We survey coast and border areas where a crew would be at risk. Our own aircraft workshop is to build an unmanned reconnaissance jet with a low radar return to take over those flights.

1. We need two aircraft a year. The airframe, without engine, payload and bought avionics, should cost under 1.5 million euros each, including its share of tooling.
2. It takes off at up to 3,900 kg and stands 3 g at that mass. Empty, with its sensor, it weighs no more than 2,075 kg.
3. It carries up to 454 kg of payload. Our sensor weighs 95 kg, has a foot of 520 x 780 mm, is 375 mm deep, and must see down and to the side. Our satellite aerial is 500 mm across and needs a clear view of the sky.
4. The engine comes from our stock: a turbofan of 8.45 kN, 1,350 mm long, with an inlet bore of 520 mm and a nozzle 404 mm outside. Its two side mounts are 690 mm apart over their faces, 355 mm behind the inlet face. Its generator gives 300 A at 28 V, which is the supply for everything on board.
5. It stays up for eight hours at 400 km/h or more, above 12,000 m, in air down to -55 °C.
6. It takes off, flies its route and lands by itself on paved runways. It must survive touching down at 3 m/s at 2,700 kg, and one stop from 45 m/s at full mass.
7. From below, nobody may see into the engine's inlet or exhaust. The wheels are shut away in flight.
8. The hangar door is 24 m wide. For transport the wings come off, and each fits a 10 m case.
9. The engine must come out without the body being taken apart.

## Design

**A long wing on a wide body**

Eight hours on one engine ask for little drag, so I use most of the hangar door: 21.03 m of span. The chord falls from 1,640 mm at the root to 1,000 mm at the tip. A 16 m wing of the same area would have (21/16)² = 1.7 times the induced drag. Sensor, aerial, engine and wheels need depth, which I put into a round-nosed body 3.6 m wide and 4.6 m long.

An upright fin would steer it simply, but it is a plain radar target. I split the outer trailing edge into upper and lower leaves instead. Opened on one side, they brake about 9 m from the centreline. Two elevons on each wing do pitch and roll.

The engine lies on the centreline. Its intake opens on top of the nose and its exhaust runs out over a rear deck, so the body hides both from steeply below. Pods would show both.

**Carrying the wing past the engine**

3,900 kg at 3 g is 115 kN. By its share of the plan area, each wing lifts 31 kN at 3.7 m from the seam, or 114 kN·m. I count 45 kN·m of relief from the wing's own structure and fuel, and rate the seam at 69 kN·m. If the body lifts less than its share, this rises, so the lift spread must be measured.

A one-piece wing could not be transported, so each wing parts 2,550 mm from the centreline. Two 16 mm plies of aluminium 7075, 218 mm deep at the seam, run from the wing's front spar onto a 20 mm frame in the body. Four M20 shear bolts hold them there, the worst at about 95 kN. Bending reaches about 290 MPa at the second bolt, against a yield of about 470 in plate this thick. Four more M20 bolts hold two milled fittings to the rear frame.

The engine has to leave downwards through that front frame. I leave a 590 mm gap in it and close the gap with a bolted tie that carries 110 kN. In an unbroken frame the engine could only slide out lengthwise, and the intake and exhaust ducts are in the way.

**Sheet metal for two a year**

Carbon laminate would be lighter, but ribs and spars would need moulds as well as the skins, paid for by very few aircraft. The price aim decides for aluminium. The 4 mm skins are 5052, stretched over forms. Walls, ribs and frames are cut by laser, and most have flanges folded in short tabs that follow the skin and are bonded to it. The wing spars are folded channels, spliced where the dihedral changes. Only a few pieces, such as the root fittings and the nose yoke, are milled from solid. Firewall, exhaust duct and deck are titanium, for the heat.

The cover over the aerial must pass radio, so it is polycarbonate, formed hot. Cooled by 75 K, it shrinks 1.1 mm more than the aluminium at its screw circle. The sensor window, of the same plastic, shrinks up to 1.8 mm more at its corner screws, which lie up to 527 mm from the centre along its slope. With 6.6 mm holes round the M4 screws, and so 1.3 mm of play, the first of these would bind near -35 °C, and the one midway along each end, at 414 mm, near -50 °C. Both covers therefore have 8 mm holes, which allow 2 mm and stay hidden under the 12 mm washers.

Each wing box, sealed, holds 490 litres, and a moulded nylon cell each side of the body holds 390. That makes 1,760 litres, about 1,400 kg.

**Legs for a tailless take-off**

The elevon hinges lie only 230 to 540 mm behind the main wheels, too short a lever to lift the nose. So the nose strut is also a ram. It extends 210 mm and tips the aircraft up by 3.8°. Its 20 kN takes 49 bar on the 72 mm piston.

Each main leg must absorb ½ × 1,350 kg × (3 m/s)² = 6.1 kJ. A 150 mm stroke at 47 kN offers 7.1 kJ, so the oil and gas strut must be 86% efficient, less what the tyre takes. A drop test has to show it.

The wheel runs 175 mm inboard of its leg. With 25 kN on it and 19 kN inward, it twists the trunnion by about 23 kN·m. The jack's lever is 211 mm when the leg is down, so its lock sees about 110 kN; I specify 120. The trunnion tube, 66 mm with a 30 mm bore, reaches an equivalent stress of about 740 MPa in torsion. That is 0.8 of the yield of 42CrMo4 at 34 HRC, before bending is added. The legs are welded, hardened, then ground at their fits.

Folding a leg of under 100 kg, centred at most 0.7 m out, asks under 700 N·m. The jack is rated at 1,600 at its worst point. The nose leg, about 60 kg at half a metre, asks 300 of its 500 N·m. The nose wheel's door opens into the wind: 5 kPa at 90 m/s on 0.19 m² at 0.26 m makes 250 N·m, so its actuator gives 300, where the main doors have 130. Steering also has 130 N·m. The loaded tyre may need more at a standstill, which is to be tested.

**Moving the surfaces**

Hydraulic lines would have to be opened and bled at each wing removal. I use bought electric ball-screw actuators, one for each surface, of 6.5 kN rated and 8 kN peak.

- An inner elevon at 25° and 90 m/s needs about 5 kPa × 1.06 m² × 0.41 m × 0.15 = 330 N·m. Its lever is 51 mm at the worse end of travel, which gives 332. Only the peak force leaves a margin, so the load must be measured, and the horn lengthened if it is higher.
- The middle elevon needs about 255 N·m and gets 304.
- A leaf at 45° needs about 190 N·m in cruise and gets 270. Near the ground that is enough only up to about 66 m/s, so the controller must be made to limit the opening above it.

The hinges turn on 10 mm pins in lined bushes. Wing cables run behind the rear spar to a plug box at the root. In the body, most of each side's looms share one lined opening per frame, and hoses to the legs follow them.

**Building it and reaching into it**

Frames and walls go into the lower shell first. Exhaust, engine, nose well, legs and doors follow, then fuel cells, shelves and wings, and the upper shell closes it. Computers, payload and battery come up through belly hatches. The engine leaves through its own hatch once its hoses and cables are unplugged and its pins, link, exhaust band and the frame tie are out. Hand holes lead to the engine pins and the wing bolts.

**Check against the brief**

- Cost: not costed; parts, hours and tooling must be priced before release. Aluminium sheet, folded ribs and bought actuators serve it.
- Empty mass: missed. I estimate 2,280 kg, 10% over, which is the price of aluminium. 205 kg must come out before release, first of all from the 4 mm skins. How thin they may be at 3 g, and what stiffeners that costs, has to be worked out. The model still has all of the 205 kg, 4 mm skins included.
- 3 g at 3,900 kg: to be tested on the whole wing; the root spar holds at the rated moment.
- Payload: 227 kg a side at 3 g is 6.7 kN, or on average 1.1 kN on each of six M5 bolts, even without the glue. The load is centred 65 mm inboard of them, so the innermost take about 1.8 kN. The bolts hold, as each shears at about 10 kN; the 8 mm shelves, cut open for the sensor and the units, are to be load tested. With all 454 kg only about 1,260 kg of fuel may be loaded.
- Sensor: it sees down and to the side, but near the ends of its roll the window's frame cuts into the view; the window must be widened there. Aerial: missed. It is clear overhead, but the metal round its cover partly shades low satellites. Before release the aerial must stand higher, under a domed cover, until the metal is out of its view; the height has to be worked out, and costs some drag. The model still has the lower aerial without a domed cover. The link is to be tested. Engine: it fits, with 690 mm over its mounts between pads 692 mm apart, and ducts that match at 520 and 404 mm.
- Eight hours at 400 km/h above 12,000 m: to be tested. That fuel allows 158 kg/h, which needs a lift-to-drag ratio near 14. Drag, and the engine's thrust at that height, are to be calculated first.
- -55 °C: the aerial's cover keeps 0.9 mm of play, but the sensor window only 0.2 mm at its farthest corner, so its holes must be placed truly. Both are to be tested. Seals, fluids and electronics are to be tested cold.
- Touchdown: to be tested, with strain gauges on the trunnion tubes and on the jacks, whose locks have under a tenth in hand. The tubes' bending and welds must enter the sum beforehand.
- Stop from 45 m/s: each 8 kg disc warms by about 400 K if drag takes a fifth of the energy, and by 510 K if it takes none. The 6.8 kg ring under the pads heats first, by up to 600 K. To be tested.
- Taking off at 3,900 kg, flying and landing by itself: to be tested.
- Inlet and exhaust hidden from below: met only for eyes more than about 17° below the aircraft's level, as both ducts open above the rim, the exhaust 450 mm ahead of the deck's edge. From flatter angles one can see into the exhaust from behind and into the inlet from ahead. The flattest angle that counts must be agreed before release; if it is under 17°, the deck must be longer and the inlet needs a grille. Wheels behind doors: met, as six doors cover wheels and legs. Radar return: to be tested; the belly's cooling slots, the sensor window, the blade aerial and, once it is raised, the satellite aerial are four doubtful places. If they show, slots and window need a conducting mesh or film, the satellite aerial's dome a layer that passes only its own band, and the blade a flush aerial instead.
- Hangar door: met at 21.03 m of 24 m. Wing case: met at 8.6 m of 10 m, with the root spar's stub.
- Engine removal: to be tested. The way down is there, but the engine's mounts pass the pads on the walls beside them with only 1 mm on each side.
- 28 V supply: everything runs on it, but the peaks of the wing actuators, payload, data link and hydraulic pack add up to just over 300 A, and fuel pumps and navigators add 12 A. The battery must cover these moments.

design.py (build123d, millimetres) builds the pieces and their assembly, and ends with product, the parts list, where each made piece names the folder of its shop programs. Its other words: bodies: what moves as one, the first standing still; joins: how the copies of a body hold; joints: a tree, each at 0 in the pose drawn; stops: copies that meet at the end of a range; loops: pins that close a linkage; rolls: how it runs on the floor; cables: drawn only; order: each copy with the way it comes from, and how far; show: about six seconds of the product at work; along: threaded on before the wire is fixed; yearly: how many are made in a year; spec: the ratings, loads, sizes and flows of such a product; drives: what moves each axis; tools: tool points with their payload. Part 1 of 6:

FILE: design.py
"""X runs to the port tip, y aft from the nose, z up from the runway."""
import math
from bisect import bisect
from collections import defaultdict
from contextlib import contextmanager
from functools import cache, partial
from types import SimpleNamespace

from build123d import *


#   Screws are of class 12.9, and go into tapped holes with locking compound. The legs are hardened to 34 HRC as welded, and their fits are ground afterwards.
# Walls, frames and ribs lie on the skins with folded flanges, bonded in shear, and meet each other in bonded angles; the thick frames have flanged caps.
SKIN = 4
BOND, TRIM = 0.05, 0.09  # glue line; what the trimmed edge of a pressing stands back from its seam
PLAY = 0.1  # on pins

# Body
LENGTH, NOSE_R, SEAM = 4600, 1800, 2550
RIM_Z, RIM_T, RIM_WIDE, RIM_CORNER = 1050, 6, 55, 70
EDGE = 2.1  # half the thickness of every sharp edge
TAIL_BOW = 2.5  # power of the bowed tail edge
LENS = [(-0.5, 0.62), (-0.25, 0.9), (0, 1), (0.25, 0.9), (0.5, 0.62), (0.72, 0.3), (0.86, 0.135), (1, 0), (1.3, -0.27), (2, -0.9)]  # share of the radius, share of the height
# distance ahead of the tail edge, height
CROWN = {1: [(0, 0), (250, 70), (450, 150), (800, 290), (1100, 390), (1500, 475), (2000, 505), (2500, 505), (2900, 480), (3500, 420), (4100, 400), (4800, 400)],
         -1: [(0, 0), (300, 170), (600, 375), (800, 490), (950, 543), (1200, 570), (1600, 572), (2800, 572), (3300, 590), (3900, 610), (4800, 610)]}
HALF_X = [0, 200, 400, 600, 800, 1000, 1200, 1400, 1560, 1680, 1760, 1840, 1940, 2100, 2300, 2600]
GRID_X = [-x for x in HALF_X[:0:-1]] + HALF_X
GRID_Y = [-60, 160, 400, 650, 900, 1150, 1400, 1650, 1900, 2150, 2400, 2570, 2680, 2760, 2850, 2960, 3100, 3250, 3420, 3600, 3800, 4000, 4200, 4420, 4660]
COVER_Y, COVER_D, COVER_GAP = 1740, 690, 12
PANEL_Y, PANEL_SIZE, PANEL_GAP = (2590, 2905), (420, 300), 1
DOUBLER_T, DOUBLER_LAP, COVER_SCREW_IN = 4, 36, 16
HATCH_LAP, SCREW_PITCH, WIDE_HOLE, WASHER_T = 28, 320, 8, 1.6
BAY_AT, BAY_SIZE, WINDOW_SIZE = (755, 1675), (720, 860), (600, 860)  # under the payload bays
HATCH = {"nose": ((600, 950), (320, 430)), "spar": ((1390, 2972), (1980, 186)), "tail": ((1440, 3987), (1880, 258)),  # centre and size, on the underside
         "inner wing": ((3760, 3542), (320, 340)), "middle wing": ((6400, 3388), (320, 340)), "outer wing": ((8995, 3229), (550, 340))}
ENGINE_HATCH, ENGINE_EARS, LOUVRE = ((0, 2940), (656, 1450)), (696, 108), (200, 16)  # the engine goes in and out through it; the ears pass its mounts
GPS_AT, FILLER_AT, CAP_HOLE = (660, 950), (425, 2730), 72
AIR_PORTS = {"upper": (1, (430, 330)), "lower": (-1, (560, 380)), "side": (-1, (1100, 760))}  # flush, for speed, angle of attack and sideslip
RADAR_AT, STUB_HAND_HOLE = (220, 2040), (2080, 3500)  # in the belly: the radar altimeters' aerials, and the way to the wing's root bolts
PORT_HOLE, PORT_STUB, HAND_HOLE = 14, 12, 180
NECKS = {PORT_HOLE: (10, 1, "Port nut"), CAP_HOLE: (62, 2, "Ring nut"), HAND_HOLE: (105, 3, "Hand hole nut")}  # radius of the flange, pitch, nut; all are bedded in sealant
NECK = {"Air data port": PORT_HOLE, "Drain valve": PORT_HOLE, "Hand hole": HAND_HOLE,
        **dict.fromkeys(("GPS aerial", "Radar aerial", "Blade aerial", "Filler cap", "Wing vent"), CAP_HOLE)}
VENT_Y, VENT_SIZE, VENT_X = 3940, (225, 170), (-381, -127, 127, 381)
EXHAUST_Y, EXHAUST_WIDE, HOT_T = 4150, 1050, 3
BLADE_Y, BLADE_HIGH = 3500, 215
# station, half width, half height, centre
INTAKE = [(400, 272, 164, 1336), (720, 275, 159, 1268), (1100, 278, 150, 1210), (1500, 275, 182, 1167), (1850, 268, 218, 1108), (2237, 260, 260, 1030)]
EXHAUST = [(3605, 200, 200, 1030), (3650, 200, 200, 1030), (3880, 335, 128, 1075), (EXHAUST_Y - HOT_T, 515, 66, 1124)]  # a nozzle of 0.107 m2
DUCT_T, INLET_SEAL_T, COUPLING_Y, COUPLING_T = 2, 6, (3555, 3645), 0.8
INTAKE_LIP = (786, 316, 346)  # station, half width and half length of the flange round the intake's mouth
INTAKE_RING_Y, INTAKE_RING_T, INTAKE_RING_DEEP = (1150, 1440), 6, 45  # they hold the duct against 26 kPa of suction
DECK_SCREWS, DECK_SCREW_PITCH, DECK_SCREW_IN = 11, 98, 38

# Body structure
FRONT_T, REAR_T, WALL_T, SHELF_T, BAY_FRAME_T = 20, 12, 4, 8, 8
FRONT_Y, REAR_Y, CARRY_END = 3109, 3821, 2515  # carry-through frames
FRONT_FACE, BOX_FROM, BOX_TO, REAR_FACE = FRONT_Y - FRONT_T / 2, FRONT_Y + FRONT_T / 2, REAR_Y - REAR_T / 2, REAR_Y + REAR_T / 2
KEEL_X, KEEL_FROM, KEEL_HAND_HOLE = 360, 492, (2600, 760)
ANGLE, ANGLE_T = 30, 3
SIDE_FRAME_Y, FORMER_Y = (1200, 2150), (2350, 2830)
STUB_RIB_X, STUB_RIB_T = (1790, 2380), (WALL_T, 8)  # the outer one takes the torsion of the wing
NOSE_WALL_X, NOSE_WALL_T, NOSE_BAY_Y = 164, 8, (500, 1900)
NOSE_FRAME_Y, NOSE_FRAME_BAR = 880, 1030  # with the front wall it takes the nose leg's side load to the keel walls; underside of its bar over the leg
FIREWALL_Y = INTAKE[-1][0] + HOT_T / 2 + BOND
ENGINE_Y, ENGINE_Z, ENGINE_LONG, ENGINE_MOUNT_Y, ENGINE_PAD, ENGINE_HOLE = 2245, INTAKE[-1][3], 1350, 2600, 345, 650
ENGINE_LINK, ENGINE_LINK_T = (ENGINE_Z + 305, ENGINE_Z + 385), 4  # heights of its two bolts; it is thin, and bends as the engine grows
ENGINE_SLOT, TIE_X, TIE_Z = 295, 327, (555, 610, 665)  # half the gap in the front frame under the engine; bolts of the tie that shuts it
ENGINE_PLUGS = (-140, -95, -50, -5)  # for starboard and then for port: fuel, and a channel of the fuel control
TANK = [(520, 640), (900, 784), (1380, 988), (1380, 1095), (900, 1280), (520, 1405)]  # centres of its corners; each cell holds 390 litres
TANK_Y, TANK_R, TANK_T = (2170, 2940), 50, 5
BEDDING = (8, 30)  # the gap between a cell and its formers, and the width of the rubber that is poured into it
TANK_PORTS, TANK_INLET = ((535, 650), (560, 1320)), (2890, 1020)  # outlet and filler on the rear face; from the wing, on the outer face
SHELF_Z, AERIAL_SHELF = 1100, 1380  # the equipment hangs under the shelves, over the hatches
FORE_SHELF, MID_SHELF = (800, 750), 1085  # outer edge, front edge
LEDGER_X, LEDGER_LONG, LEDGER_BOLTS, LEDGER_BOLT_IN = 820, 400, (-160, 0, 160), 18  # the bolted angles that carry the payload shelves

# Flanges. Each is cut into tabs that follow the curve of the skin; sealant closes the slits between them.
TAB_FLAT, TAB_SLIT, TAB_RADIUS = {3: 22, 4: 24, 8: 30}, {3: 6, 4: 8, 8: 12}, 3  # by thickness; the inner radius is in thicknesses
TAB_SHORTEST, TAB_LONGEST, PASTE = 55, 260, 0.5  # a flange is divided until the paste under its tabs is no thicker than this
AFT, FORWARD, OUTBOARD, INBOARD = 1, -1, 1, -1
# upper or lower shell, the way it is folded, and the stretches that it fills
FLANGES = {"Keel wall": [(1, INBOARD, (545, 865), (930, 1130), (1165, 1420), (2045, 2195), (2280, 2485), (2715, 3055)),
                         (-1, INBOARD, (545, 860), (930, 1880), (1950, 2175)), (-1, OUTBOARD, (2210, 2330), (2370, 2810))],
           "Bay wall": [(1, INBOARD, (3150, 3785)), (-1, OUTBOARD, (3145, 3640), (3685, 3790))],
           "Stub rib 1": [(level, OUTBOARD, (3145, 3790)) for level in (1, -1)],
           "Stub rib 2": [(1, INBOARD, (3165, 3770)), (-1, INBOARD, (3240, 3770))],
           "Side frame 1": [(1, FORWARD, (400, 1480)), (-1, FORWARD, (820, 1480))],
           "Side frame 2": [(level, AFT, (405, 1560)) for level in (1, -1)],
           **{f"Tank former {k}": [(level, FORWARD, (405, 470), (1480, 1590)) for level in (1, -1)] for k in (1, 2)},
           "Nose wall": [(-1, OUTBOARD, (540, 610), (905, 1690))],
           "Nose front wall": [(1, FORWARD, (-330, -205), (205, 330)), (-1, FORWARD, (-330, 330))],
           "Nose frame": [(-1, FORWARD, (-315, -195), (195, 315))],
           "Nose bulkhead": [(-1, AFT, (-290, 290))],
           "Firewall": [(1, AFT, (-310, 310))],
           "Tail frame": [(1, AFT, (-870, -560), (560, 870)), (-1, AFT, (-870, 870))],
           "Bay frame": [(-1, AFT, (560, 1360))]}
# caps of the carry-through frames: the face that they lie on, upper or lower shell, the way they are folded, their ends, the flat of their flange
CAPS = {"Front upper cap": (BOX_FROM, 1, AFT, (480, 1370), 22), "Front lower cap": (BOX_FROM, -1, AFT, (560, 1370), 13),
        "Rear upper cap": (BOX_TO, 1, FORWARD, (480, 1370), 22), "Rear lower cap": (BOX_TO, -1, FORWARD, (480, 1370), 22)}
CAP_T, CAP_DEEP = 3, 44

# Wing
LEADING, ROOT_CHORD, TIP_CHORD, HALF_SPAN, SEAM_GAP = 2745, 1640, 1000, 10515, 8
WING_LINE = [(SEAM, RIM_Z), (5150, 1175), (HALF_SPAN, 1230)]  # span station, height of the chord
TIP = [(10150, 1), (10250, 0.9), (10340, 0.69), (10420, 0.44), (10490, 0.2), (HALF_SPAN, 0.19)]  # span station, share of the aerofoil's thickness: the tip thins to an edge
WEDGE, KNEE = 0.125, {1: 0.45, -1: 0.6}  # slope of the aerofoil's straight rear part, and where on the chord that begins
ROOT_PLY, ROOT_SPAR_R = 16, 80  # two plies take the wing's bending into the front frame
ROOT_SPAR_T = 2 * ROOT_PLY
ROOT_SPAR = [(-630, 56), (-70, 109), (250, 109), (1680, 60)]  # along the span from the seam, half depth
ROOT_SPAR_UP, ROOT_PINS, ROOT_SPAR_BOLTS, ROOT_SPAR_ROWS = 12, (-590, -530, -130, -70), (70, 150, 230, 700, 1500, 1570, 1640), 35
FRONT_SPAR, HINGE_LINE = (FRONT_FACE - ROOT_SPAR_T - LEADING) / ROOT_CHORD, 0.73  # shares of the chord
SPAR_T, SPAR_R, SPAR_FLANGE, SPAR_AHEAD = 4, 13, 55, 110
RIB_T, RIB_X = 3, (2900, 3560, 3960, 4700, 5450, 6200, 6600, 7600, 8640, 9350, 10085)
RIB_CORNER = 30  # what a rib's flanges keep from its corners
STRINGER, STRINGER_AT, STRINGER_X = 40, 0.46, ((2570, 5147), (5153, 6215))  # an angle under the upper skin: its legs, share of the chord, ends in each bay
WING_HAND_HOLES, HAND_HOLE_AHEAD, ROOT_HAND_HOLE = (3230, 4330, 5000, 5820, 7100, 7950, 9900), 135, (2730, 3500)  # ahead of the rear spar
DRAIN_X, DRAIN_AT = (2950, 4010, 6650), 0.27  # at the lowest point of each part of the tank
CLOSURE_T = 8  # the ribs that shut the fixed tip, at its edge and beside the rudder
# Each wing's box holds 490 litres. Its seams, corners and bolts are sealed with polysulphide, which is not drawn
WET_RIBS, DRY_BAYS = (0, 8), (1, 5)  # the ribs that end the tank; those after which a dry bay for an actuator begins
PIPE_D, PIPE_T, PIPE_AFT, PIPE_IN, WING_VENT = 25, 1.5, 75, 22, (8540, 3405)  # pipes cross each dry bay, for fuel below and air above
SPLICE_LONG, SPLICE = 400, {"front": (10, 92, 45), "rear": (0, 52, 22)}  # middle, half height, height of the bolts
FITTING_HIGH, FITTING_CHEEK, FITTING_IN, FITTING_OUT, FITTING_TONGUE = 46, 10, 140, 290, 14
FITTING_Z = (27, -27)  # the rear spar's two fittings
ROOT_BOLTS, TONGUE_BOLTS, SLOT_FLOOR = (-114, -62), (100, 155, 210, 265), -18

# Trailing-edge panels
PANEL_X = {"inner": (2575, 5135), "middle": (5165, 7835), "rudder": (7865, 10065)}
PANEL_END_GAP, HINGE_GAP, PANEL_NOSE, CHIN = 25, 13, 2, 26
ELEVON_SKIN, LEAF_SKIN, LEAF_LINER, LEAF_GAP = 2, 1.5, 1, 0.6
PANEL_SPAR_V, PANEL_SPAR_T, LUG_T, EYE_T, EYE_R = 40, 3, 5, 12, 10
LUG_OFFSET = (EYE_T + LUG_T) / 2 + 0.2
PIVOT_PIN = {10: (16, 3, 22.5, 26.5), 20: (30, 5, 49.5, 54)}  # head, its height, grip, length
HINGE_W = {"inner": 26, "middle": 26, "rudder": 20}
HORN = {"inner": (0, -34), "middle": (0, -28), "rudder": (-20, -21)}  # pin, aft of the hinge line and above the chord
HORN_BESIDE = 130  # from the middle hinge
BRACKET_HALF, BRACKET_SCREW, LOOM_V, LOOM_HOLE, LEAD_HOLE = 27, 16, -70, 28, 20
SERVO_PAD_T = 12  # the doubler on the rear spar's web that joins an actuator to its hinge
SERVO_FOOT = -(SPAR_AHEAD + SPAR_T + SERVO_PAD_T)
SERVO_V, SERVO_R, SERVO_MOTOR = SERVO_FOOT - SPAR_AHEAD, 28, 68  # trunnion, barrel, offset of the motor
SERVO_FORCE = (6.5, 8)  # kN, rated and peak
ELEVON_TRAVEL, LEAF_TRAVEL = 25, 45

# Landing gear
MAIN_Y, TRUNNION_X, TRUNNION_Z, WHEEL_OFFSET = 3400, 1435, 1000, 175  # each main wheel runs inboard of its leg
TYRE = {"main": (230, 140, 101.5), "nose": (152, 112, 63.5)}  # radius, width, rim radius
RIM = {"main": (108, 22), "nose": (89, 19)}  # between the flanges and their height, on the standard rims 18 x 5.5 and 5.00-5
NOSE_WHEEL_Y, RAKE, NOSE_LEG, NOSE_OFFSET = 431, 17, 884, 95
STRUT_D, STRUT_BORE, SLIDER_D, SOCKET_D, SPIGOT_D, SPIGOT_LONG = 90, 72, 60, 80, 52, {"main": 80, "nose": 64}
# A main strut stands on oil under 57 bar of nitrogen, three times that when shut. The nose strut is also a ram: oil that is pumped in over its piston lifts
#   the nose by 3.8 degrees for take-off, at which the wing carries 3,900 kg from 64 m/s; oil under the piston draws it in again before the leg folds.
#   It springs on 17 bar of nitrogen under a separator inside its slider.
EXTEND, COMPRESS = {"main": 40, "nose": 210}, {"main": 110, "nose": 50}
DRAWN_BORE, SLIDER_BORE, SLIDER_DEEP = 71, {"main": 42, "nose": 48}, {"main": 250, "nose": 374}
DAMPER_D, DAMPER_HEAD, DAMPER_THREAD, DAMPER_JET, REBOUND_JET = 28, (70, 90), 16, 3.5, 2  # the head stands in a main slider's bore, and has two jets; so has the slider
ORIFICE, ORIFICE_THREAD, ORIFICE_SEAT, ORIFICE_LONG = 12, 52, 18, 28  # the plug in the nose piston
SEPARATOR_LONG, SEPARATOR_UP, SEPARATOR_DOWN = 28, 90, 134  # its way up to the plug, and down to a step in the bore; it goes down 112 as the strut shuts
SEPARATOR_HONED, GAS_BORE = ORIFICE_LONG + SEPARATOR_UP + SEPARATOR_LONG + SEPARATOR_DOWN, 42
HIKE_FORCE, HIKE_SPEED = (20000, 28000), 25
VALVE_BELOW, VALVE_THREAD, HIKE_ANGLE, UNION_OUT = 45, 10, 40, 14
ROD_SEAL, ROD_SEAL_AT, SCRAPER, GLAND_SEAL_AT = (70, 8), -11, (74, 7), 42  # outside and height; where they lie in the gland
O_RING, O_RING_GROOVE = 3, (4, 2.4)  # cord; width of its groove, and depth from the bore
BACK_UP_RING = (STRUT_BORE - 2 * O_RING_GROOVE[1], STRUT_BORE, 1.5)  # bore, outside, thickness; it shuts the gap on the air side of a gland's O-ring
SCARF_ANGLE, SCARF_GAP = 22, 0.2  # the ring's cut, against its face
GLAND_FLANGE, GLAND_LONG, GLAND_THREAD, GLAND_THREAD_LONG, FINE_PITCH, PISTON_LONG, PISTON_SEAL_AT = 22, {"main": 110, "nose": 70}, 76, 26, 1.5, 30, 10
O_RINGS = {"Gland O-ring": 67, "Piston O-ring": 67, "Separator O-ring": 43, "Main wheel O-ring": 183, "Nose wheel O-ring": 109}  # bores
SOCKET_TOP = {leg: -(GLAND_FLANGE + COMPRESS[leg]) for leg in TYRE}  # below the cylinder's mouth
PISTON_TOP = {leg: GLAND_LONG[leg] + EXTEND[leg] + PISTON_LONG for leg in TYRE}
SOCKET_LONG, AXLE_DROP, YOKE_DROP = 155, 115, 262
HEAD_BELOW, HEAD_ABOVE, PLUG = 60, 46, 12
MOUTH = {"main": TYRE["main"][0] - TRUNNION_Z + AXLE_DROP - SOCKET_TOP["main"], "nose": -NOSE_LEG + YOKE_DROP - SOCKET_TOP["nose"]}  # below the pivot
STEM_FOOT, HEAD_TUBE, HEAD_TUBE_D = -162, (-150, -15), 104
CYLINDER_LONG = {"main": -HEAD_BELOW - MOUTH["main"], "nose": STEM_FOOT - MOUTH["nose"]}
HONED = {leg: (GLAND_THREAD_LONG + 9, PISTON_TOP[leg] + COMPRESS[leg] + 4) for leg in TYRE}
CRANK_T, JACK_EYE, JACK_PIN = 12, 25, 20
# The main legs' torque links take the brake's pull on the offset wheel. The upper lugs are welded on above the gland's thread and seal.
LINK = SimpleNamespace(long=155, radius=18, slot=50, pin=JACK_PIN, eye=24, cheek=CRANK_T, out=70, upper=84, lower=SOCKET_TOP["main"] - 24)
# The nose strut is kept from turning by a rod that stands in its yoke, close behind it, and runs in a lug on the cylinder
GUIDE_D, GUIDE_AFT, GUIDE_LUG_AT, GUIDE_BUSH, GUIDE_PLAY = 30, 70, 90, (34, 20), 0.06
GUIDE_LONG = SPIGOT_LONG["nose"] - SOCKET_TOP["nose"] + EXTEND["nose"] + GUIDE_LUG_AT + GUIDE_BUSH[1]
# A fairing makes each main leg broad: its inner face, the start of its front and rear bend, its ends below the trunnion
FAIRING_T, FAIRING_R, FAIRING_X, FAIRING_Y, FAIRING_Z = 3, 24, 64, (-140, 20), (-170, -790)
FAIRING_RETURNS = ((90, 90), (60, 22))  # angle and flat, in front and behind
FAIRING_RIB_T, FAIRING_RIB_Z, FAIRING_SCREW_Y = 10, (-230, -420), (-110, -60)
TUBE_D, BUSH_D, BUSH_LONG, BUSH_FLANGE, PIN_D, PIN_LONG, PIN_FLANGE, PIN_PCD = 66, 44, 36, 3, 35, 56, 96, 72
TUBE_BORE = {"main": 30, "nose": 42}  # a main tube carries the wheel's side load to the jack in torsion
PAD_T = 12
NOSE_BAY_HALF = NOSE_WALL_X - NOSE_WALL_T / 2
TUBE_ENDS = {"main": (BOX_FROM - MAIN_Y, BOX_TO - MAIN_Y), "nose": (PAD_T - NOSE_BAY_HALF, NOSE_BAY_HALF - PAD_T)}
BRACE_T, BRACE_WIDE, BRACE_LOW, CHEEK_T = 8, 165, 360, 8
CRANK, CRANK_HUB = {"main": (260, 0), "nose": (170, 37)}, {"main": 56, "nose": 44}  # length, lean ahead of the vertical
JACK_PLANE = {"main": MAIN_Y - 220, "nose": 112}
JACK_ANCHOR = {"main": (645, 1310), "nose": (1370, 870)}
JACK = {"main": (34, 585, 16), "nose": (23, 395, 11)}  # barrel radius, barrel length, rod radius
POST = {"main": SimpleNamespace(flange=130, thick=16, pcd=104, screws=6, screw=12, shaft=60, pin=30),
        "nose": SimpleNamespace(flange=100, thick=PAD_T, pcd=76, screws=4, screw=8, shaft=50, pin=25)}
POST_SPIGOT = (40, 18)  # takes the main jack's shear into the frame
CRANK_OFFSET = (JACK_EYE + CRANK_T) / 2 + 0.2
JACK_STROKE = {"main": 320, "nose": 245}  # from lock to lock: a leg folds as far as this takes it
JACK_TORQUE, STEER = {"main": (1600, 1800), "nose": (500, 560)}, 30  # at the least favourable point of the swing, in N m
BEARING = {30207: (35, 72, 18.25, 17, 15), 30209: (45, 85, 20.75, 19, 16)}  # bore, outside, width, cone, cup; the larger is the steering's lower and the main wheels' inner one
BEARING_BORE, _, BEARING_T = BEARING[30207][:3]
SEAL_LAND, SEAL_T = {30207: 50, 30209: 60}, 8  # a DIN 3760 shaft seal lies outside each of them, in the same bore
PRESS, BEARING_FACE, NUT_THREAD, AXLE_D, AXLE_COLLAR = 0.09, 40, 32, 48, 63  # cups and bushes are pressed in
HUB_HALF = BEARING_FACE + SEAL_T
YOKE_IN, YOKE_LEG, YOKE_Y, YOKE_CROWN = 140, 28, (-48, 96), 95  # between its legs, their thickness, its front and rear face, depth of its crown
YOKE_HALF, YOKE_SHOULDER, YOKE_ARCH, YOKE_EYE = YOKE_IN / 2 + YOKE_LEG, 22, 30, 36
AXLE_HEAD, AXLE_HEAD_T, AXLE_LOCK, VALVE_WAY = 66, 7, 26, 20  # a screw through the nose axle's head keeps it from turning
SPACER_LONG = {"main": SEAL_T + 2, "nose": YOKE_IN / 2 - BEARING_FACE}
REGISTER, REGISTER_LONG, WHEEL_VALVE = {"main": 94, "nose": 57}, 10, {"main": (82, 0), "nose": (46, 30)}  # radius of the halves' spigot; radius and angle of the valve
TIE_PCD, TIE_COUNT = {"main": 124, "nose": 96}, 6
DISC_D, DISC_T, DISC_AT, HAT_T, SHIELD_T = 250, 28, 68, 6, 2  # each disc weighs 8 kg, and warms by 400 K in a stop of 3,900 kg from 45 m/s
CALIPER_Y, CALIPER_Z, CALIPER_HALF, CALIPER_EARS, CALIPER_EAR_T, TORQUE_PLATE = (-150, -84), (14, 91), 45, ((-58, 62), (-58, -62)), 10, (42, 52)

# Doors: opening (x from, x to, y from, y to), hinge (across, height), swing
BAY_HALF, DOOR_GAP, ARM_T, ARM_HIGH, ARM_HUB = 255, 4, 12, 28, 28
DOOR = {"outer": ((738, 1712, MAIN_Y - BAY_HALF, MAIN_Y + BAY_HALF), (1600, 994), 96),
        "inner": ((420, 738, MAIN_Y - BAY_HALF, MAIN_Y + BAY_HALF), (492, 603), 88),
        "nose": ((-154, 154, 1190, 1840), (1772, 538), 62)}
# The leg door shuts the nose leg's slot once the leg is up. Its hinge slopes with the belly, and it hangs open on the starboard side
LEG_SLOT, LEG_DOOR_SWING = (-140, 68, 540, DOOR["nose"][0][2]), 90
LEG_HINGE_X, LEG_HINGE_Y, LEG_HINGE_UP = -90, (590, 1140), 34  # the stations of its two arms, and how far inside the belly it lies there
LEG_ARM_HIGH, LEG_ARM_HUB, LEG_BRACKET_FOOT, LEG_BRACKET_GAP = 18, 17, 90, {"driven": 7, "idle": 0.5}
GEARMOTOR_D, GEARMOTOR_LONG, GEARMOTOR_PCD, GEARMOTOR_SHAFT, GEARMOTOR_SQUARE, GEARMOTOR_TORQUE = 52, 140, 38, 20, 14, (30, 45)
BAY_FRAME_Y, BAY_FRAME_HIGH = MAIN_Y + BAY_HALF + 3 + BAY_FRAME_T / 2, 85
ROTARY_PCD, ROTARY_FLANGE, ROTARY_SHAFT, ARM_WASHER = 84, (76, 8), 32, (10.5, 30, 2.5)
ROTARY_LONG, SQUARE = {"door": 80, "nose": 100, "steering": 80}, {"door": 22, "nose": 22, "steering": 14}
ROTARY_TORQUE = {"door": (130, 200), "nose": (300, 450), "steering": (130, 200)}  # the nose door opens into the wind, and is worked at up to 90 m/s
ROTARY_REACH = {"door": MAIN_Y - BAY_HALF + DOOR_GAP - FRONT_FACE, "nose": NOSE_BAY_HALF + NOSE_WALL_T - DOOR["nose"][0][1] + DOOR_GAP, "steering": 18}

# Equipment: width, length, height, kg, plugs, name as bought
UNIT = {"Battery": (300, 190, 150, 19, 1, "nickel-cadmium aircraft battery 24 V 17 Ah, with fuse and thermal switch"),
        "Hydraulic pack": (300, 190, 170, 21, 10, "hydraulic power pack 28 V 1.2 kW, 210 bar, dual-wound motor, accumulator, with gear, dosing and proportional brake valves"),
        "Power unit": (350, 140, 120, 22, 12, "power distribution unit 28 V 400 A with contactors, fuses, master switch and ground socket"),
        "Payload processor": (260, 380, 200, 42, 4, "payload processor and recorder 28 V 600 W, with breakers for cooler and sensor"),
        "Data link": (260, 380, 200, 36, 4, "satellite and line-of-sight data link 28 V 500 W"),
        "Cooler": (240, 620, 190, 27, 1, "avionics air cooler with fan, 28 V 900 W"),
        "Navigator": (170, 230, 130, 9, 6, "inertial and satellite navigator with air data and radar altimeter, 28 V 45 W"),
        "Boost pump": (130, 110, 70, 3.5, 3, "fuel boost pump with shut-off valve 28 V 120 W"),
        "Wing plug": (150, 50, 40, 0.9, 5, "wing root plug box 28 V 125 A, one feed and four outlets with breakers of 30 A")}
MID_UNITS = {"Payload processor": (580, 1477), "Data link": (580, 1873), "Cooler": (910, BAY_AT[1])}  # under the starboard shelf
AFT_UNITS = {"Battery": (740, 1000), "Power unit": (1130, 1030), "Hydraulic pack": (-740, 1000), "Gear controller": (1680, RIM_Z), "Wing plug": (2250, RIM_Z)}  # on the rear frame
COMPUTER_AT, NAVIGATOR_AT, PUMP_AT = (600, 830), (600, 1015), (3010, 860)
BATTERY_POST, POST_BORE = (14, 63), 6  # it stands off the frame, and drops straight through its hatch
FOOT_T, FOOT_WIDE, PLUG_D, PLUG_LONG = 4, 22, 20, 16
SENSOR_BASE, SENSOR_Z, SENSOR_R, SENSOR_LONG, SENSOR_TRAVEL = (520, 780), 190, 170, 600, (-55, 35)  # it rolls from outboard to inboard
AERIAL_R, AERIAL_DRUM, AERIAL_BASE = 250, 32, 470
BOARD, BOARD_T, BOARD_HOLES, STANDOFF = (150, 100), 1.6, (138, 88), 8
FEED_PLUG_X, BUS_PLUG_X, OUTLET_X = 0, -16, (-55, -34, 22, 43, 64)  # plugs along a board, under the feed-through
OUTLETS = {"Flight control board": (0, 2, 3), "Gear control board": (0, 1, 2, 3, 4)}
CASE_T, CASE_R, CASE_SIZE, CASE_HIGH, CASE_FOOT, CASE_PLUGS = 1.5, 2, (170, 120), 42, 22, 5
FEED_SIZE, FEED_Y, FEED_SCREW = (124, 22), -30, 138
LANE_X, LANE_Z, LANE_PITCH, BEND = (415, 445), 1130, 26, 3.3  # where looms run fore and aft; their bends, in diameters
LANE_AT, LANE_SIZE, LANE_R = (sum(LANE_X) / 2, LANE_Z + 2.5 * LANE_PITCH), (52, 152), 11  # the lined opening that a side's looms share in each frame
DROP_X, GROMMET = 392, {20: 15, 28: 22}  # where looms pass down through the shelves; a grommet's hole and bore
LOOM = {("inner", 1): (-6, 0), ("middle", 1): (0, -6), ("rudder", 1): (0, 6), ("rudder", -1): (6, 0)}  # each actuator's cable, off the middle of the wing's loom
CLEAR = {3: 3.4, 4: 4.5, 5: 5.5, 6: 6.6, 8: 9, 10: 11, 12: 12.2, 20: 20.2}  # holes for screws
SIDES = {1: "port", -1: "starboard"}
LEVELS = {1: "upper", -1: "lower"}
CUT = Mode.SUBTRACT
UP = (Align.CENTER, Align.CENTER, Align.MIN)
DOWN = (Align.CENTER, Align.CENTER, Align.MAX)
X, Y, Z = Vector(1, 0, 0), Vector(0, 1, 0), Vector(0, 0, 1)


# ---------------------------------------------------------------- drawing aids

def belt(*posts):
    """The face inside a band laid anticlockwise round corners (x, y) and round posts (x, y, radius)."""
    ring = [(Vector(p[0], p[1]), p[2] if len(p) > 2 else 0) for p in posts]
    runs, edges = [], []
    for (a, ra), (b, rb) in zip(ring, ring[1:] + ring[:1]):
        turn = math.atan2((b - a).Y, (b - a).X) - math.acos((ra - rb) / (b - a).length)
        out = Vector(math.cos(turn), math.sin(turn))
        runs.append((a + out * ra, b + out * rb))
    for (p, q), (s, _) in zip(runs, runs[1:] + runs[:1]):
        edges.append(Edge.make_line(p, q))
        if (s - q).length > 1e-6:
            edges.append(Edge.make_tangent_arc(q, q - p, s))
    return Face(Wire(edges))


def lines(*points):
    return [Edge.make_line(a, b) for a, b in zip(points, points[1:])]


def band(low, high, a, b):
    """The face between the curves low(s) and high(s), from a to b."""
    count = max(round((b - a) / 30), 6)
    stations = [a + (b - a) * k / count for k in range(count + 1)]
    under, over = [Vector(s, low(s)) for s in stations], [Vector(s, high(s)) for s in stations[::-1]]
    return Face(Wire([Edge.make_spline(under), *lines(under[-1], over[0]), Edge.make_spline(over), *lines(over[-1], under[0])]))


def bolt_circle(diameter, count, centre=(0, 0), start=45):
    turns = [math.radians(start + 360 * k / count) for k in range(count)]
    return [(centre[0] + diameter / 2 * math.cos(a), centre[1] + diameter / 2 * math.sin(a)) for a in turns]


def corners(wide, long, centre=(0, 0)):
    return [(centre[0] + i * wide / 2, centre[1] + j * long / 2) for i in (-1, 1) for j in (-1, 1)]


def holes(diameter, points):
    """Holes for a sketch, as (x, y, diameter)."""
    return [(x, y, diameter) for x, y in points]


def plate(thickness, outline, round_holes=(), windows=()):
    """A flat piece about z = 0."""
    with BuildPart() as piece:
        with BuildSketch():
            add(outline)
            for window in windows:
                add(window, mode=CUT)
            for x, y, diameter in round_holes:
                with Locations((x, y)):
                    Circle(diameter / 2, mode=CUT)
        extrude(amount=thickness / 2, both=True)
    return piece.part


def turned(*profile):
    """A round piece about z, from its half section (radius, z) or (radius, z, chamfer)."""
    points = []
    for before, here, after in zip(profile[-1:] + profile[:-1], profile, profile[1:] + profile[:1]):
        at = Vector(*here[:2])
        points += [at + (Vector(*other[:2]) - at).normalized() * here[2] for other in (before, after)] if len(here) > 2 else [at]
    with BuildPart() as piece:
        with BuildSketch(Plane.XZ):
            Polygon(*points, align=None)
        revolve(axis=Axis.Z)
    return piece.part


def make_angle(legs, long):
    """An extruded angle about the middle of its length, with its corner on z."""
    with BuildPart() as angle:
        with BuildSketch():
            Polygon((0, 0), (legs, 0), (legs, ANGLE_T), (ANGLE_T, ANGLE_T), (ANGLE_T, legs), (0, legs), align=None)
        extrude(amount=long / 2, both=True)
    return angle.part


def oblong(x0, x1, y0, y1, radius=0):
    if not radius:
        return belt((x0, y0), (x1, y0), (x1, y1), (x0, y1))
    return belt(*[(x, y, radius) for x, y in ((x0 + radius, y0 + radius), (x1 - radius, y0 + radius), (x1 - radius, y1 - radius), (x0 + radius, y1 - radius))])


def pad(centre, size, grow=0, radius=20):
    return oblong(centre[0] - size[0] / 2 - grow, centre[0] + size[0] / 2 + grow, centre[1] - size[1] / 2 - grow, centre[1] + size[1] / 2 + grow, radius and radius + grow)


def disc(centre, diameter):
    return Face(Wire.make_circle(diameter / 2)).moved(Pos(*centre))


def oval(centre, half_wide, half_high):
    return Face(Wire.make_ellipse(half_wide, half_high)).moved(Pos(*centre))


def flange(a, b, angle, radius, thickness, width):
    """A bend and its leg on the edge a to b of a sheet that lies left of that edge, from z = 0 to thickness. A positive angle folds it up."""
    a, b = Vector(*a), Vector(*b)
    out, turn = (b - a).normalized().cross(Z), math.radians(abs(angle))
    up = Z if angle > 0 else -Z
    centre = a + Z * (thickness / 2) + up * (thickness / 2 + radius)
    at = lambda r, share: centre + out * (r * math.sin(turn * share)) - up * (r * math.cos(turn * share))
    leg, big = (out * math.cos(turn) + up * math.sin(turn)) * width, radius + thickness
    edges = [Edge.make_three_point_arc(at(big, 0), at(big, 0.5), at(big, 1)), *lines(at(big, 1), at(big, 1) + leg, at(radius, 1) + leg, at(radius, 1)),
             Edge.make_three_point_arc(at(radius, 1), at(radius, 0.5), at(radius, 0)), *lines(at(radius, 0), at(big, 0))]
    return Solid.extrude(Face(Wire(edges)), b - a)


def tab(reach, out, fold, thickness, flat, start, end):
    """The ends of a tab's bend, its angle and the thickest paste under it. It lies on a face that is reach(s, z) out from the sheet's origin, and is folded to that side in z."""
    bend, angle, run = (TAB_RADIUS + 1) * thickness, math.pi / 2, Y if out.X else X
    for _ in range(2):
        heel = bend * (1 - math.cos(angle)) - thickness / 2
        ss, ws = [start + (end - start) * k / 6 for k in range(7)], [heel + flat * math.sin(angle) * k / 2 for k in range(3)]
        heights = {(s, w): reach(s, fold * w) for s in ss for w in ws}
        rise = sum(heights[ss[-1], w] - heights[ss[0], w] for w in ws) / len(ws) / (end - start)
        lean = sum(heights[s, ws[-1]] - heights[s, ws[0]] for s in ss) / len(ss) / (ws[-1] - ws[0])
        angle = math.pi / 2 - math.atan(lean / math.hypot(1, rise))
    gaps, normal = [h - rise * s - lean * w for (s, w), h in heights.items()], (out - run * rise).normalized()
    ends = [run * s + out * (min(gaps) + rise * s - lean * thickness / 2) - normal * (bend * math.tan(angle / 2)) for s in (start, end)]
    return *ends, math.degrees(angle), max(gaps) - min(gaps)


def tab_row(reach, out, fold, thickness, start, end, flat=0):
    """Equal tabs on the edge that faces out, in the order that runs anticlockwise round the sheet."""
    slit, flat = TAB_SLIT[thickness], flat or TAB_FLAT[thickness]
    count, way_round = math.ceil((end - start) / TAB_LONGEST), round(Z.cross(out).dot(X + Y))
    while True:
        pitch = (end - start + slit) / count
        tabs = [tab(reach, out, fold, thickness, flat, start + k * pitch, start + (k + 1) * pitch - slit) for k in range(count)]
        if max(paste for *_, paste in tabs) <= PASTE or (end - start + slit) / (count + 1) - slit < TAB_SHORTEST:
            return SimpleNamespace(fold=fold, flat=flat, tabs=[(*(a, b)[::way_round], angle) for a, b, angle, _ in tabs[::way_round]])
        count += 1


def tab_notch(row, thickness):
    """What a row of tabs takes of its sheet, with a round relief at each end of every tab."""
    corners_of_row = [p for a, b, _ in row.tabs for p in (a, b)]
    first, last = (corners_of_row[1] - corners_of_row[0]).normalized(), (corners_of_row[-1] - corners_of_row[-2]).normalized()
    ring = [corners_of_row[0] - first * TAB_SLIT[thickness], *corners_of_row, corners_of_row[-1] + last * TAB_SLIT[thickness]]
    edges = [Edge.make_line(a, b) if k % 2 else Edge.make_three_point_arc(a, (a + b) / 2 + Z.cross(b - a) * 0.45, b) for k, (a, b) in enumerate(zip(ring, ring[1:]))]
    beyond = [p + (b - a).normalized().cross(Z) * (10 * thickness) for a, b, _ in row.tabs[::-1] for p in [(a + b) / 2]]
    return Face(Wire([*edges, *lines(ring[-1], ring[-1] + last.cross(Z) * (10 * thickness), *beyond, ring[0] + first.cross(Z) * (10 * thickness), ring[0])]))


def flanged(thickness, outline, rows, side=1, round_holes=(), windows=()):
    """A web about z = 0 with these rows of tabs; those of a starboard piece are folded the other way."""
    with BuildPart() as piece:
        with BuildSketch():
            add(outline)
            for window in (*windows, *[tab_notch(row, thickness) for row in rows]):
                add(window, mode=CUT)
            for x, y, diameter in round_holes:
                with Locations((x, y)):
                    Circle(diameter / 2, mode=CUT)
        extrude(amount=thickness / 2, both=True)
        with Locations((0, 0, -thickness / 2)):
            add([flange(a, b, side * row.fold * angle, TAB_RADIUS * thickness, thickness, row.flat) for row in rows for a, b, angle in row.tabs])
    return piece.part


def sided(piece, side):
    """The name of a flanged piece on that side."""
    return piece if side > 0 else f"Starboard {piece.lower()}"


def frame(origin, z=Z, x=None):
    """A place with its z and x axes."""
    return Location(Plane(origin, z_dir=z) if x is None else Plane(origin, x_dir=x, z_dir=z))


def turned_over(place, depth=0):
    return place * Pos(0, 0, -depth) * Rot(180, 0, 0)


def point(place, *at):
    return (place * Pos(*at)).position


def way(place, *direction):
    return (point(place, *direction) - place.position).normalized()


def local(place, at):
    return (place.inverse() * Pos(at)).position


def crossing(function, a, b):
    """Where the function changes its sign between a and b."""
    sign = function(a) > 0
    for _ in range(40):
        middle = (a + b) / 2
        a, b = (middle, b) if (function(middle) > 0) == sign else (a, middle)
    return (a + b) / 2


def across(y):
    """The plane of a frame at station y: its x is the aircraft's x, its y the height."""
    return frame((0, y, 0), -Y, X)


def along(x):
    """The plane of a wall or rib: its x is the station, its y the height."""
    return frame((x, 0, 0), X, Y)


# ---------------------------------------------------------------- the lines of the body

def batten(rows):
    """A smooth curve through the rows of a table."""
    xs, ys = zip(*rows)
    h = [b - a for a, b in zip(xs, xs[1:])]
    bow, c, d = ([0.0] * len(xs) for _ in range(3))
    for i in range(1, len(h)):
        w = 2 * (h[i - 1] + h[i]) - h[i - 1] * c[i - 1]
        c[i], d[i] = h[i] / w, (6 * ((ys[i + 1] - ys[i]) / h[i] - (ys[i] - ys[i - 1]) / h[i - 1]) - h[i - 1] * d[i - 1]) / w
    for i in range(len(h) - 1, 0, -1):
        bow[i] = d[i] - c[i] * bow[i + 1]

    def at(x):
        i = min(max(bisect(xs, x) - 1, 0), len(h) - 1)
        t = (x - xs[i]) / h[i]
        return (1 - t) * ys[i] + t * ys[i + 1] + (((1 - t) ** 3 - (1 - t)) * bow[i] + (t ** 3 - t) * bow[i + 1]) * h[i] ** 2 / 6
    return at


lens, crown = batten(LENS), {level: batten(rows) for level, rows in CROWN.items()}


def tail_edge(x):
    return LENGTH - (LENGTH - LEADING - ROOT_CHORD) * (abs(x) / SEAM) ** TAIL_BOW


def aerofoil(share, level):
    """Height over the chord as a share of it: a cubic nose that runs into a straight wedge."""
    if share < 0:
        return share * WEDGE * (3 / KNEE[level] - 1)
    return WEDGE * (1 - share - (max(KNEE[level] - share, 0) / KNEE[level]) ** 3)


def swell(x, y, level):
    """Height of the body over its rim: the lens blended into the wing's centre section."""
    ahead, chord = tail_edge(x) - y, tail_edge(x) - LEADING
    if ahead < 0:
        return -swell(x, y + 2 * ahead, level)
    body = lens(math.hypot(x, min(y - NOSE_R, 0)) / NOSE_R) * crown[level](ahead)
    wing = chord * aerofoil((y - LEADING) / chord, level)
    return (body ** 3 + wing ** 3) ** (1 / 3) if min(body, wing) > 0 else max(body, wing)


def halved(grid):
    return sorted(grid + [(a + b) / 2 for a, b in zip(grid, grid[1:])])


def faired(heights, grid):
    """Poles of parabolas that follow the heights, and meet without a kink at the grid's lines."""
    poles = list(heights)
    for i in range(1, len(poles), 2):
        poles[i] = 2 * heights[i] - (heights[i - 1] + heights[i + 1]) / 2
    for k in range(1, len(grid) - 1):
        a, b = grid[k] - grid[k - 1], grid[k + 1] - grid[k]
        poles[2 * k] = (b * poles[2 * k - 1] + a * poles[2 * k + 1]) / (a + b)
    return poles


@cache
def net(level):
    """Poles of the upper or lower outer surface, [y][x]."""
    columns = [faired([RIM_Z + level * (EDGE + swell(x, y, level)) for y in halved(GRID_Y)], GRID_Y) for x in halved(GRID_X)]
    return [faired(row, GRID_X) for row in zip(*columns)]


def skin(x, y, level, depth=0):
    """Height of the outer surface, or of a layer at that depth inside it."""
    spans = []
    for grid, value in ((GRID_X, x), (GRID_Y, y)):
        k = min(max(bisect(grid, value) - 1, 0), len(grid) - 2)
        t = (value - grid[k]) / (grid[k + 1] - grid[k])
        spans.append(list(enumerate(((1 - t) ** 2, 2 * t * (1 - t), t * t), 2 * k)))
    return sum(u * v * net(level)[j][i] for i, u in spans[0] for j, v in spans[1]) - level * depth


def surface(x, y, level, depth=0):
    """The same for body and wings."""
    return wing_skin(abs(x), y, level, depth) if abs(x) > SEAM else skin(x, y, level, depth)


def on_skin(x, y, level=1):
    """A place on the outer surface, with z along its normal."""
    slope_x, slope_y = surface(x + 0.5, y, level) - surface(x - 0.5, y, level), surface(x, y + 0.5, level) - surface(x, y - 0.5, level)
    return frame((x, y, surface(x, y, level)), Vector(-slope_x, -slope_y, 1) * level, Vector(1, 0, slope_x))


def layer(level, outer, inner, box=(-SEAM, SEAM, 0, LENGTH), whole=False):
    """The solid between two depths under the outer surface, over the box (x from, x to, y from, y to): the whole of it, or what lies inside the rim."""
    if abs(box[0] + box[1]) > 2 * SEAM:
        return wing_layer(level, outer, inner, box[:2])
    xs, ys, poles = halved(GRID_X), halved(GRID_Y), net(level)
    cells = {(i, j) for i in range(0, len(xs) - 1, 2) for j in range(0, len(ys) - 1, 2)
             if xs[i + 2] > box[0] and xs[i] < box[1] and ys[j + 2] > box[2] and ys[j] < box[3]
             and (whole or max(level * (poles[b][a] - RIM_Z) for a in range(i, i + 3) for b in range(j, j + 3)) > -25)}
    pole = lambda i, j, depth: Vector(xs[i], ys[j], poles[j][i] - level * depth)
    faces = []
    for i, j in sorted(cells):
        faces += [Face.make_bezier_surface([[pole(a, b, depth) for b in range(j, j + 3)] for a in range(i, i + 3)]) for depth in (outer, inner)]
        for di, dj in ((-1, 0), (1, 0), (0, -1), (0, 1)):
            if (i + 2 * di, j + 2 * dj) not in cells:
                border = [(i + 1 + di, j + k) if di else (i + k, j + 1 + dj) for k in range(3)]
                faces.append(Face.extrude(Edge.make_bezier(*[pole(a, b, outer) for a, b in border]), Z * (level * (outer - inner))))
    return Solid(Shell(faces)).fix()


def column(outline):
    return Solid.extrude(outline, Z * (2 * RIM_Z))


def skin_panel(level, outer, inner, outline, windows=()):
    """A piece of a layer, inside an outline as seen from above."""
    box = outline.bounding_box()
    with BuildPart() as panel:
        add(layer(level, outer, inner, (box.min.X - 5, box.max.X + 5, box.min.Y - 5, box.max.Y + 5)), clean=False)
        add(column(outline.cut(*windows).face() if windows else outline), mode=Mode.INTERSECT, clean=False)
    return panel.part


def inside(level, spot, thickness, depth=SKIN + BOND):
    """The edge of an upright plate against a shell, as a curve; spot(s, off) is where in plan the plate's point s lies, off its middle."""
    return lambda s: level * min(level * skin(*spot(s, k * thickness / 2), level, depth) for k in (-1, 0, 1))


def frame_lines(y, thickness):
    return [inside(level, lambda s, off: (s, y + off), thickness) for level in (-1, 1)]


def wall_lines(x, thickness):
    return [inside(level, lambda s, off: (x + off, s), thickness) for level in (-1, 1)]


def frame_row(y, thickness, level, toward, span, flat=0):
    return tab_row(lambda s, z: level * skin(s, y - z, level, SKIN + BOND), Y * level, -toward, thickness, *span, flat)


def frame_flanges(piece, y, thickness):
    return [frame_row(y, thickness, level, toward, span) for level, toward, *spans in FLANGES[piece] for span in spans]


def wall_flanges(piece, x, thickness):
    return [tab_row(lambda s, z: level * skin(x + z, s, level, SKIN + BOND), Y * level, toward, thickness, *span) for level, toward, *spans in FLANGES[piece] for span in spans]


def over_doubler(level, y, thickness, half):
    """What a frame gives up where it crosses a doubler of the shell."""
    edge = inside(level, lambda s, off: (s, y + off), thickness, SKIN + BOND + DOUBLER_T)
    return band(*[edge, lambda s: edge(s) + level * 20][::level], -half, half)


def lightening(low, high, stations, margin, most):
    return [(s, (low(s) + high(s)) / 2, min(5 * round((high(s) - low(s) - 2 * margin) / 5), most)) for s in stations]


def duct_row(rows, y):
    k = min(max(bisect([r[0] for r in rows], y) - 1, 0), len(rows) - 2)
    t = (y - rows[k][0]) / (rows[k + 1][0] - rows[k][0])
    return [a + (b - a) * t for a, b in zip(rows[k][1:], rows[k + 1][1:])]

def duct_arch(row, level, wall):
    y, wide, high, z = row
    plane, short = Plane((0, y, z), x_dir=X, z_dir=-Y * level), math.degrees(TRIM / (high + wall))
    return Edge.make_ellipse(wide + wall, high + wall, plane, short, 180 - short) if wide > high else Edge.make_circle(wide + wall, plane, short, 180 - short)


def duct_half(rows, level):
    sections = []
    for row in rows:
        outer, inner = duct_arch(row, level, DUCT_T), duct_arch(row, level, 0)
        sections.append(Wire([outer, *lines(outer @ 1, inner @ 1), inner, *lines(inner @ 0, outer @ 0)]))
    return Solid.make_loft(sections, ruled=True)


def intake_lip(turn, wall, depth):
    """Where the intake's wall meets the underside of the shell; turn is 0 on the ramp and 180 on the roof."""
    def at(y):
        wide, high, z = duct_row(INTAKE, y)
        return Vector((wide + wall) * math.sin(math.radians(turn)), y, z - (high + wall) * math.cos(math.radians(turn)))
    return at(crossing(lambda y: at(y).Z - skin(at(y).X, y, 1, depth), INTAKE[0][0], INTAKE[3][0]))


def intake_mouth(depth=SKIN):
    return Face(Wire([Edge.make_spline([Vector(p.X, p.Y) for p in (intake_lip(turn, 0, depth) for turn in range(0, 360, 15))], periodic=True)]))


def intake_section(y):
    """The opening in a frame at that station."""
    wide, high, z = duct_row(INTAKE, y)
    return oval((0, z), wide + DUCT_T + 0.3, high + DUCT_T + BOND)


# ---------------------------------------------------------------- the lines of the wing

def chord(x):
    return ROOT_CHORD + (TIP_CHORD - ROOT_CHORD) * (x - SEAM) / (HALF_SPAN - SEAM)


def bay_of(x):
    return int(x > WING_LINE[1][0])


def chord_height(x, bay=None):
    (x0, z0), (x1, z1) = WING_LINE[bay_of(x) if bay is None else bay:][:2]
    return z0 + (z1 - z0) * (x - x0) / (x1 - x0)


def chord_point(x, share, bay=None):
    return Vector(x, LEADING + share * chord(x), chord_height(x, bay))


def wedge(x):
    """The slope of the aerofoil's straight part, which falls toward the tip."""
    k = min(bisect([station for station, _ in TIP], x), len(TIP) - 1)
    (x0, a), (x1, b) = TIP[k - 1], TIP[k]
    return WEDGE * (a + (b - a) * (x - x0) / (x1 - x0) if k else 1)


def wing_section(x, level, depth):
    """The aerofoil's poles at x, as (y, z): four of its nose, then the trailing edge. A layer at a depth starts further aft on the chord."""
    knee, slope, long, z = KNEE[level], wedge(x), chord(x), chord_height(x)
    poles = [(LEADING + s * long, z + level * (EDGE - depth + slope * (1 - s) * long)) for s in (knee / 3, 2 * knee / 3, knee, 1)]
    return [(LEADING + depth / (slope * (3 / knee - 1)), z + level * TRIM), *poles]


def wing_poles(x, level, depth):
    return [Vector(x, y, z) for y, z in wing_section(x, level, depth)]


def cubic(t, a, b, c, d):
    return (1 - t) ** 3 * a + 3 * t * (1 - t) * ((1 - t) * b + t * c) + t ** 3 * d


def wing_skin(x, y, level, depth=0):
    """Height of the wing's surface, or of a layer at that depth."""
    (*ys, tail_y), (*zs, tail_z) = zip(*wing_section(x, level, depth))
    if y >= ys[-1]:
        return zs[-1] + (tail_z - zs[-1]) * (y - ys[-1]) / (tail_y - ys[-1])
    return cubic(crossing(lambda t: cubic(t, *ys) - y, 0, 1), *zs)


def in_parts(poles, halvings):
    """The poles of a cubic's halves, quarters or eighths."""
    if not halvings:
        return [poles]
    a, b, c, d = poles
    middle = (a + b * 3 + c * 3 + d) / 8
    return in_parts([a, (a + b) / 2, (a + b * 2 + c) / 4, middle], halvings - 1) + in_parts([middle, (b + c * 2 + d) / 4, (c + d) / 2, d], halvings - 1)


def wing_layer(level, outer, inner, ends):
    """The solid between two depths under a wing's surface, between two span stations."""
    def side(x, depth):
        within = min(max(depth, 0), SKIN)
        *nose, tail = [Vector(x, p.Y, p.Z - level * (depth - within)) for p in wing_poles(abs(x), level, within)]
        return [*[Edge.make_bezier(*part) for part in in_parts(nose, 3)], Edge.make_line(nose[-1], tail)]
    sections = []
    for x in ends:
        a, b = side(x, outer), side(x, inner)
        sections.append(Wire([*a, *lines(a[-1] @ 1, b[-1] @ 1), *b, *lines(b[0] @ 0, a[0] @ 0)]))
    return Solid.make_loft(sections, ruled=True)


def line_frame(x, share, bay):
    """A place on the line at that share of the chord: x outboard along it, y aft in the plane of the chords, z up."""
    at = chord_point(x, share, bay)
    span = (chord_point(x + 1000, share, bay) - at).normalized()
    return frame(at, span.cross(Y), span)


@cache
def spar_frame(which, bay):
    """The face of a spar's web toward the wing box: x outboard, z toward its flanges, y up on the front spar and down on the rear one."""
    x = WING_LINE[bay][0]
    if which == "front":
        return line_frame(x, FRONT_SPAR, bay) * Rot(90, 0, 0)
    return line_frame(x, HINGE_LINE, bay) * Pos(0, -SPAR_AHEAD - SPAR_T, 0) * Rot(-90, 0, 0)


def web_y(which, x, z):
    place = spar_frame(which, bay_of(x))
    origin, normal = place.position, way(place, 0, 0, 1)
    return origin.Y - (normal.X * (x - origin.X) + normal.Z * (z - origin.Z)) / normal.Y


@cache
def panel_frame(panel):
    """On the hinge line at a panel's inner end, in the plane of the chords."""
    return line_frame(PANEL_X[panel][0], HINGE_LINE, bay_of(PANEL_X[panel][0]))


@cache
def panel_plan(panel):
    """Length along the hinge, chord at the inner end, and how the chord changes along it."""
    place, (x0, x1) = panel_frame(panel), PANEL_X[panel]
    a, b = (local(place, chord_point(x, 1)) for x in (x0, x1))
    taper = (b.Y - a.Y) / (b.X - a.X)
    return local(place, chord_point(x1, HINGE_LINE)).X, a.Y - taper * a.X, taper


def panel_chord(panel, u):
    return panel_plan(panel)[1] + panel_plan(panel)[2] * u


def panel_half(panel, u, v):
    return EDGE + WEDGE * (panel_chord(panel, u) - v)


def hinge_stations(panel):
    long, end = panel_plan(panel)[0], LUG_OFFSET + LUG_T / 2 + 5
    return end, long / 2, long - end


def horn_station(panel, level=1):
    return hinge_stations(panel)[1] - level * HORN_BESIDE


def panel_levels(panel):
    return (1, -1) if panel == "rudder" else (1,)


def reflect(place, normal, flat):
    """The mirror image of a place. A flat piece is turned over; any other is symmetric about its own xz plane."""
    image = lambda v: v - normal * (2 * v.dot(normal))
    return frame(image(place.position), image(way(place, 0, 0, 1)) * (-1 if flat else 1), image(way(place, 1, 0, 0)))


def handed(piece, side):
    return piece if side > 0 else mirror(piece, Plane.XZ)


@cache
def fitting_frame(height):
    (x0, z0), (x1, z1) = WING_LINE[:2]
    span = Vector(x1 - x0, 0, z1 - z0).normalized()
    return frame(spar_frame("rear", 0).position, span.cross(Y), span) * Pos(0, 0, height)


@cache
def root_spar_frames():
    """On the root spar's rear face at the seam, with z forward: along the wing's front spar, and along the front frame."""
    wing = spar_frame("front", 0) * Pos(0, ROOT_SPAR_UP, -ROOT_SPAR_T)
    return wing, wing * Rot(0, way(wing, 0, 0, 1).get_angle(-Y), 0)


def root_spar_half(u):
    (u0, a), (u1, b) = ROOT_SPAR[bisect([row[0] for row in ROOT_SPAR], u) - 1:][:2]
    return a + (b - a) * (u - u0) / (u1 - u0)


def root_spar_bolts():
    return [(u, k * ROOT_SPAR_ROWS) for u in ROOT_SPAR_BOLTS for k in (-1, 1)]


@cache
def stringer_line(bay):
    """The middle of a stringer, with x aft along the skin and y into the box; and its length."""
    under = lambda x, aft=0: Vector(x, y := chord_point(x, STRINGER_AT).Y + aft, wing_skin(x, y, 1, SKIN + BOND))
    inner, outer = (under(x) for x in STRINGER_X[bay])
    span = (inner - outer).normalized()
    aft = under(inner.X, STRINGER) - inner
    return frame((inner + outer) / 2, span, aft - span * aft.dot(span)), math.floor((inner - outer).length)


@cache
def splice_frame(which):
    inner, outer = spar_frame(which, 0), spar_frame(which, 1)
    normal = (way(inner, 0, 0, 1) + way(outer, 0, 0, 1)).normalized()
    span = way(inner, 1, 0, 0) + way(outer, 1, 0, 0)
    return frame(outer.position - normal * (BOND + SPAR_T / 2), normal, span - normal * span.dot(normal))


def splice_bolts(which):
    middle, _, high = SPLICE[which]
    return [p for long in (SPLICE_LONG - 50, SPLICE_LONG - 190) for p in corners(long, 2 * high, (0, middle))]


def bracket_screws(panel):
    """Where screws pass the rear spar, in the panel's frame (along, up): those of the hinges, and those of the actuators."""
    hinges = [(u, w) for u in hinge_stations(panel) for w in (-BRACKET_SCREW, BRACKET_SCREW)]
    return hinges, [p for level in panel_levels(panel) for p in corners(2 * SERVO_R + EYE_T + 0.4, 2 * BRACKET_SCREW, (horn_station(panel, level), 0))]


def on_web(place, panel, u, w):
    at = local(place, point(panel_frame(panel), u, -SPAR_AHEAD - SPAR_T, w))
    return at.X, at.Y


def panel_skin_frame(panel, thickness):
    """The middle of a panel's upper skin."""
    at = lambda u, v: Vector(u, v, panel_half(panel, u, v))
    span, aft = at(1000, 0) - at(0, 0), at(0, 100) - at(0, 0)
    return frame(at(0, 0), span.cross(aft), span) * Pos(0, 0, -thickness / 2)


def door_axis(door):
    """A place on a door's hinge: z along it, from the actuator's end."""
    (x0, x1, y0, y1), (s, z), _ = DOOR[door]
    return frame((x1 - DOOR_GAP, s, z), -X, Y) if door == "nose" else frame((s, y0 + DOOR_GAP, z), Y, X)


def door_arm_planes(door):
    x0, x1, y0, y1 = DOOR[door][0]
    inset = DOOR_GAP + ARM_T / 2
    return (x1 - inset, x0 + inset) if door == "nose" else (y0 + inset, y1 - inset)
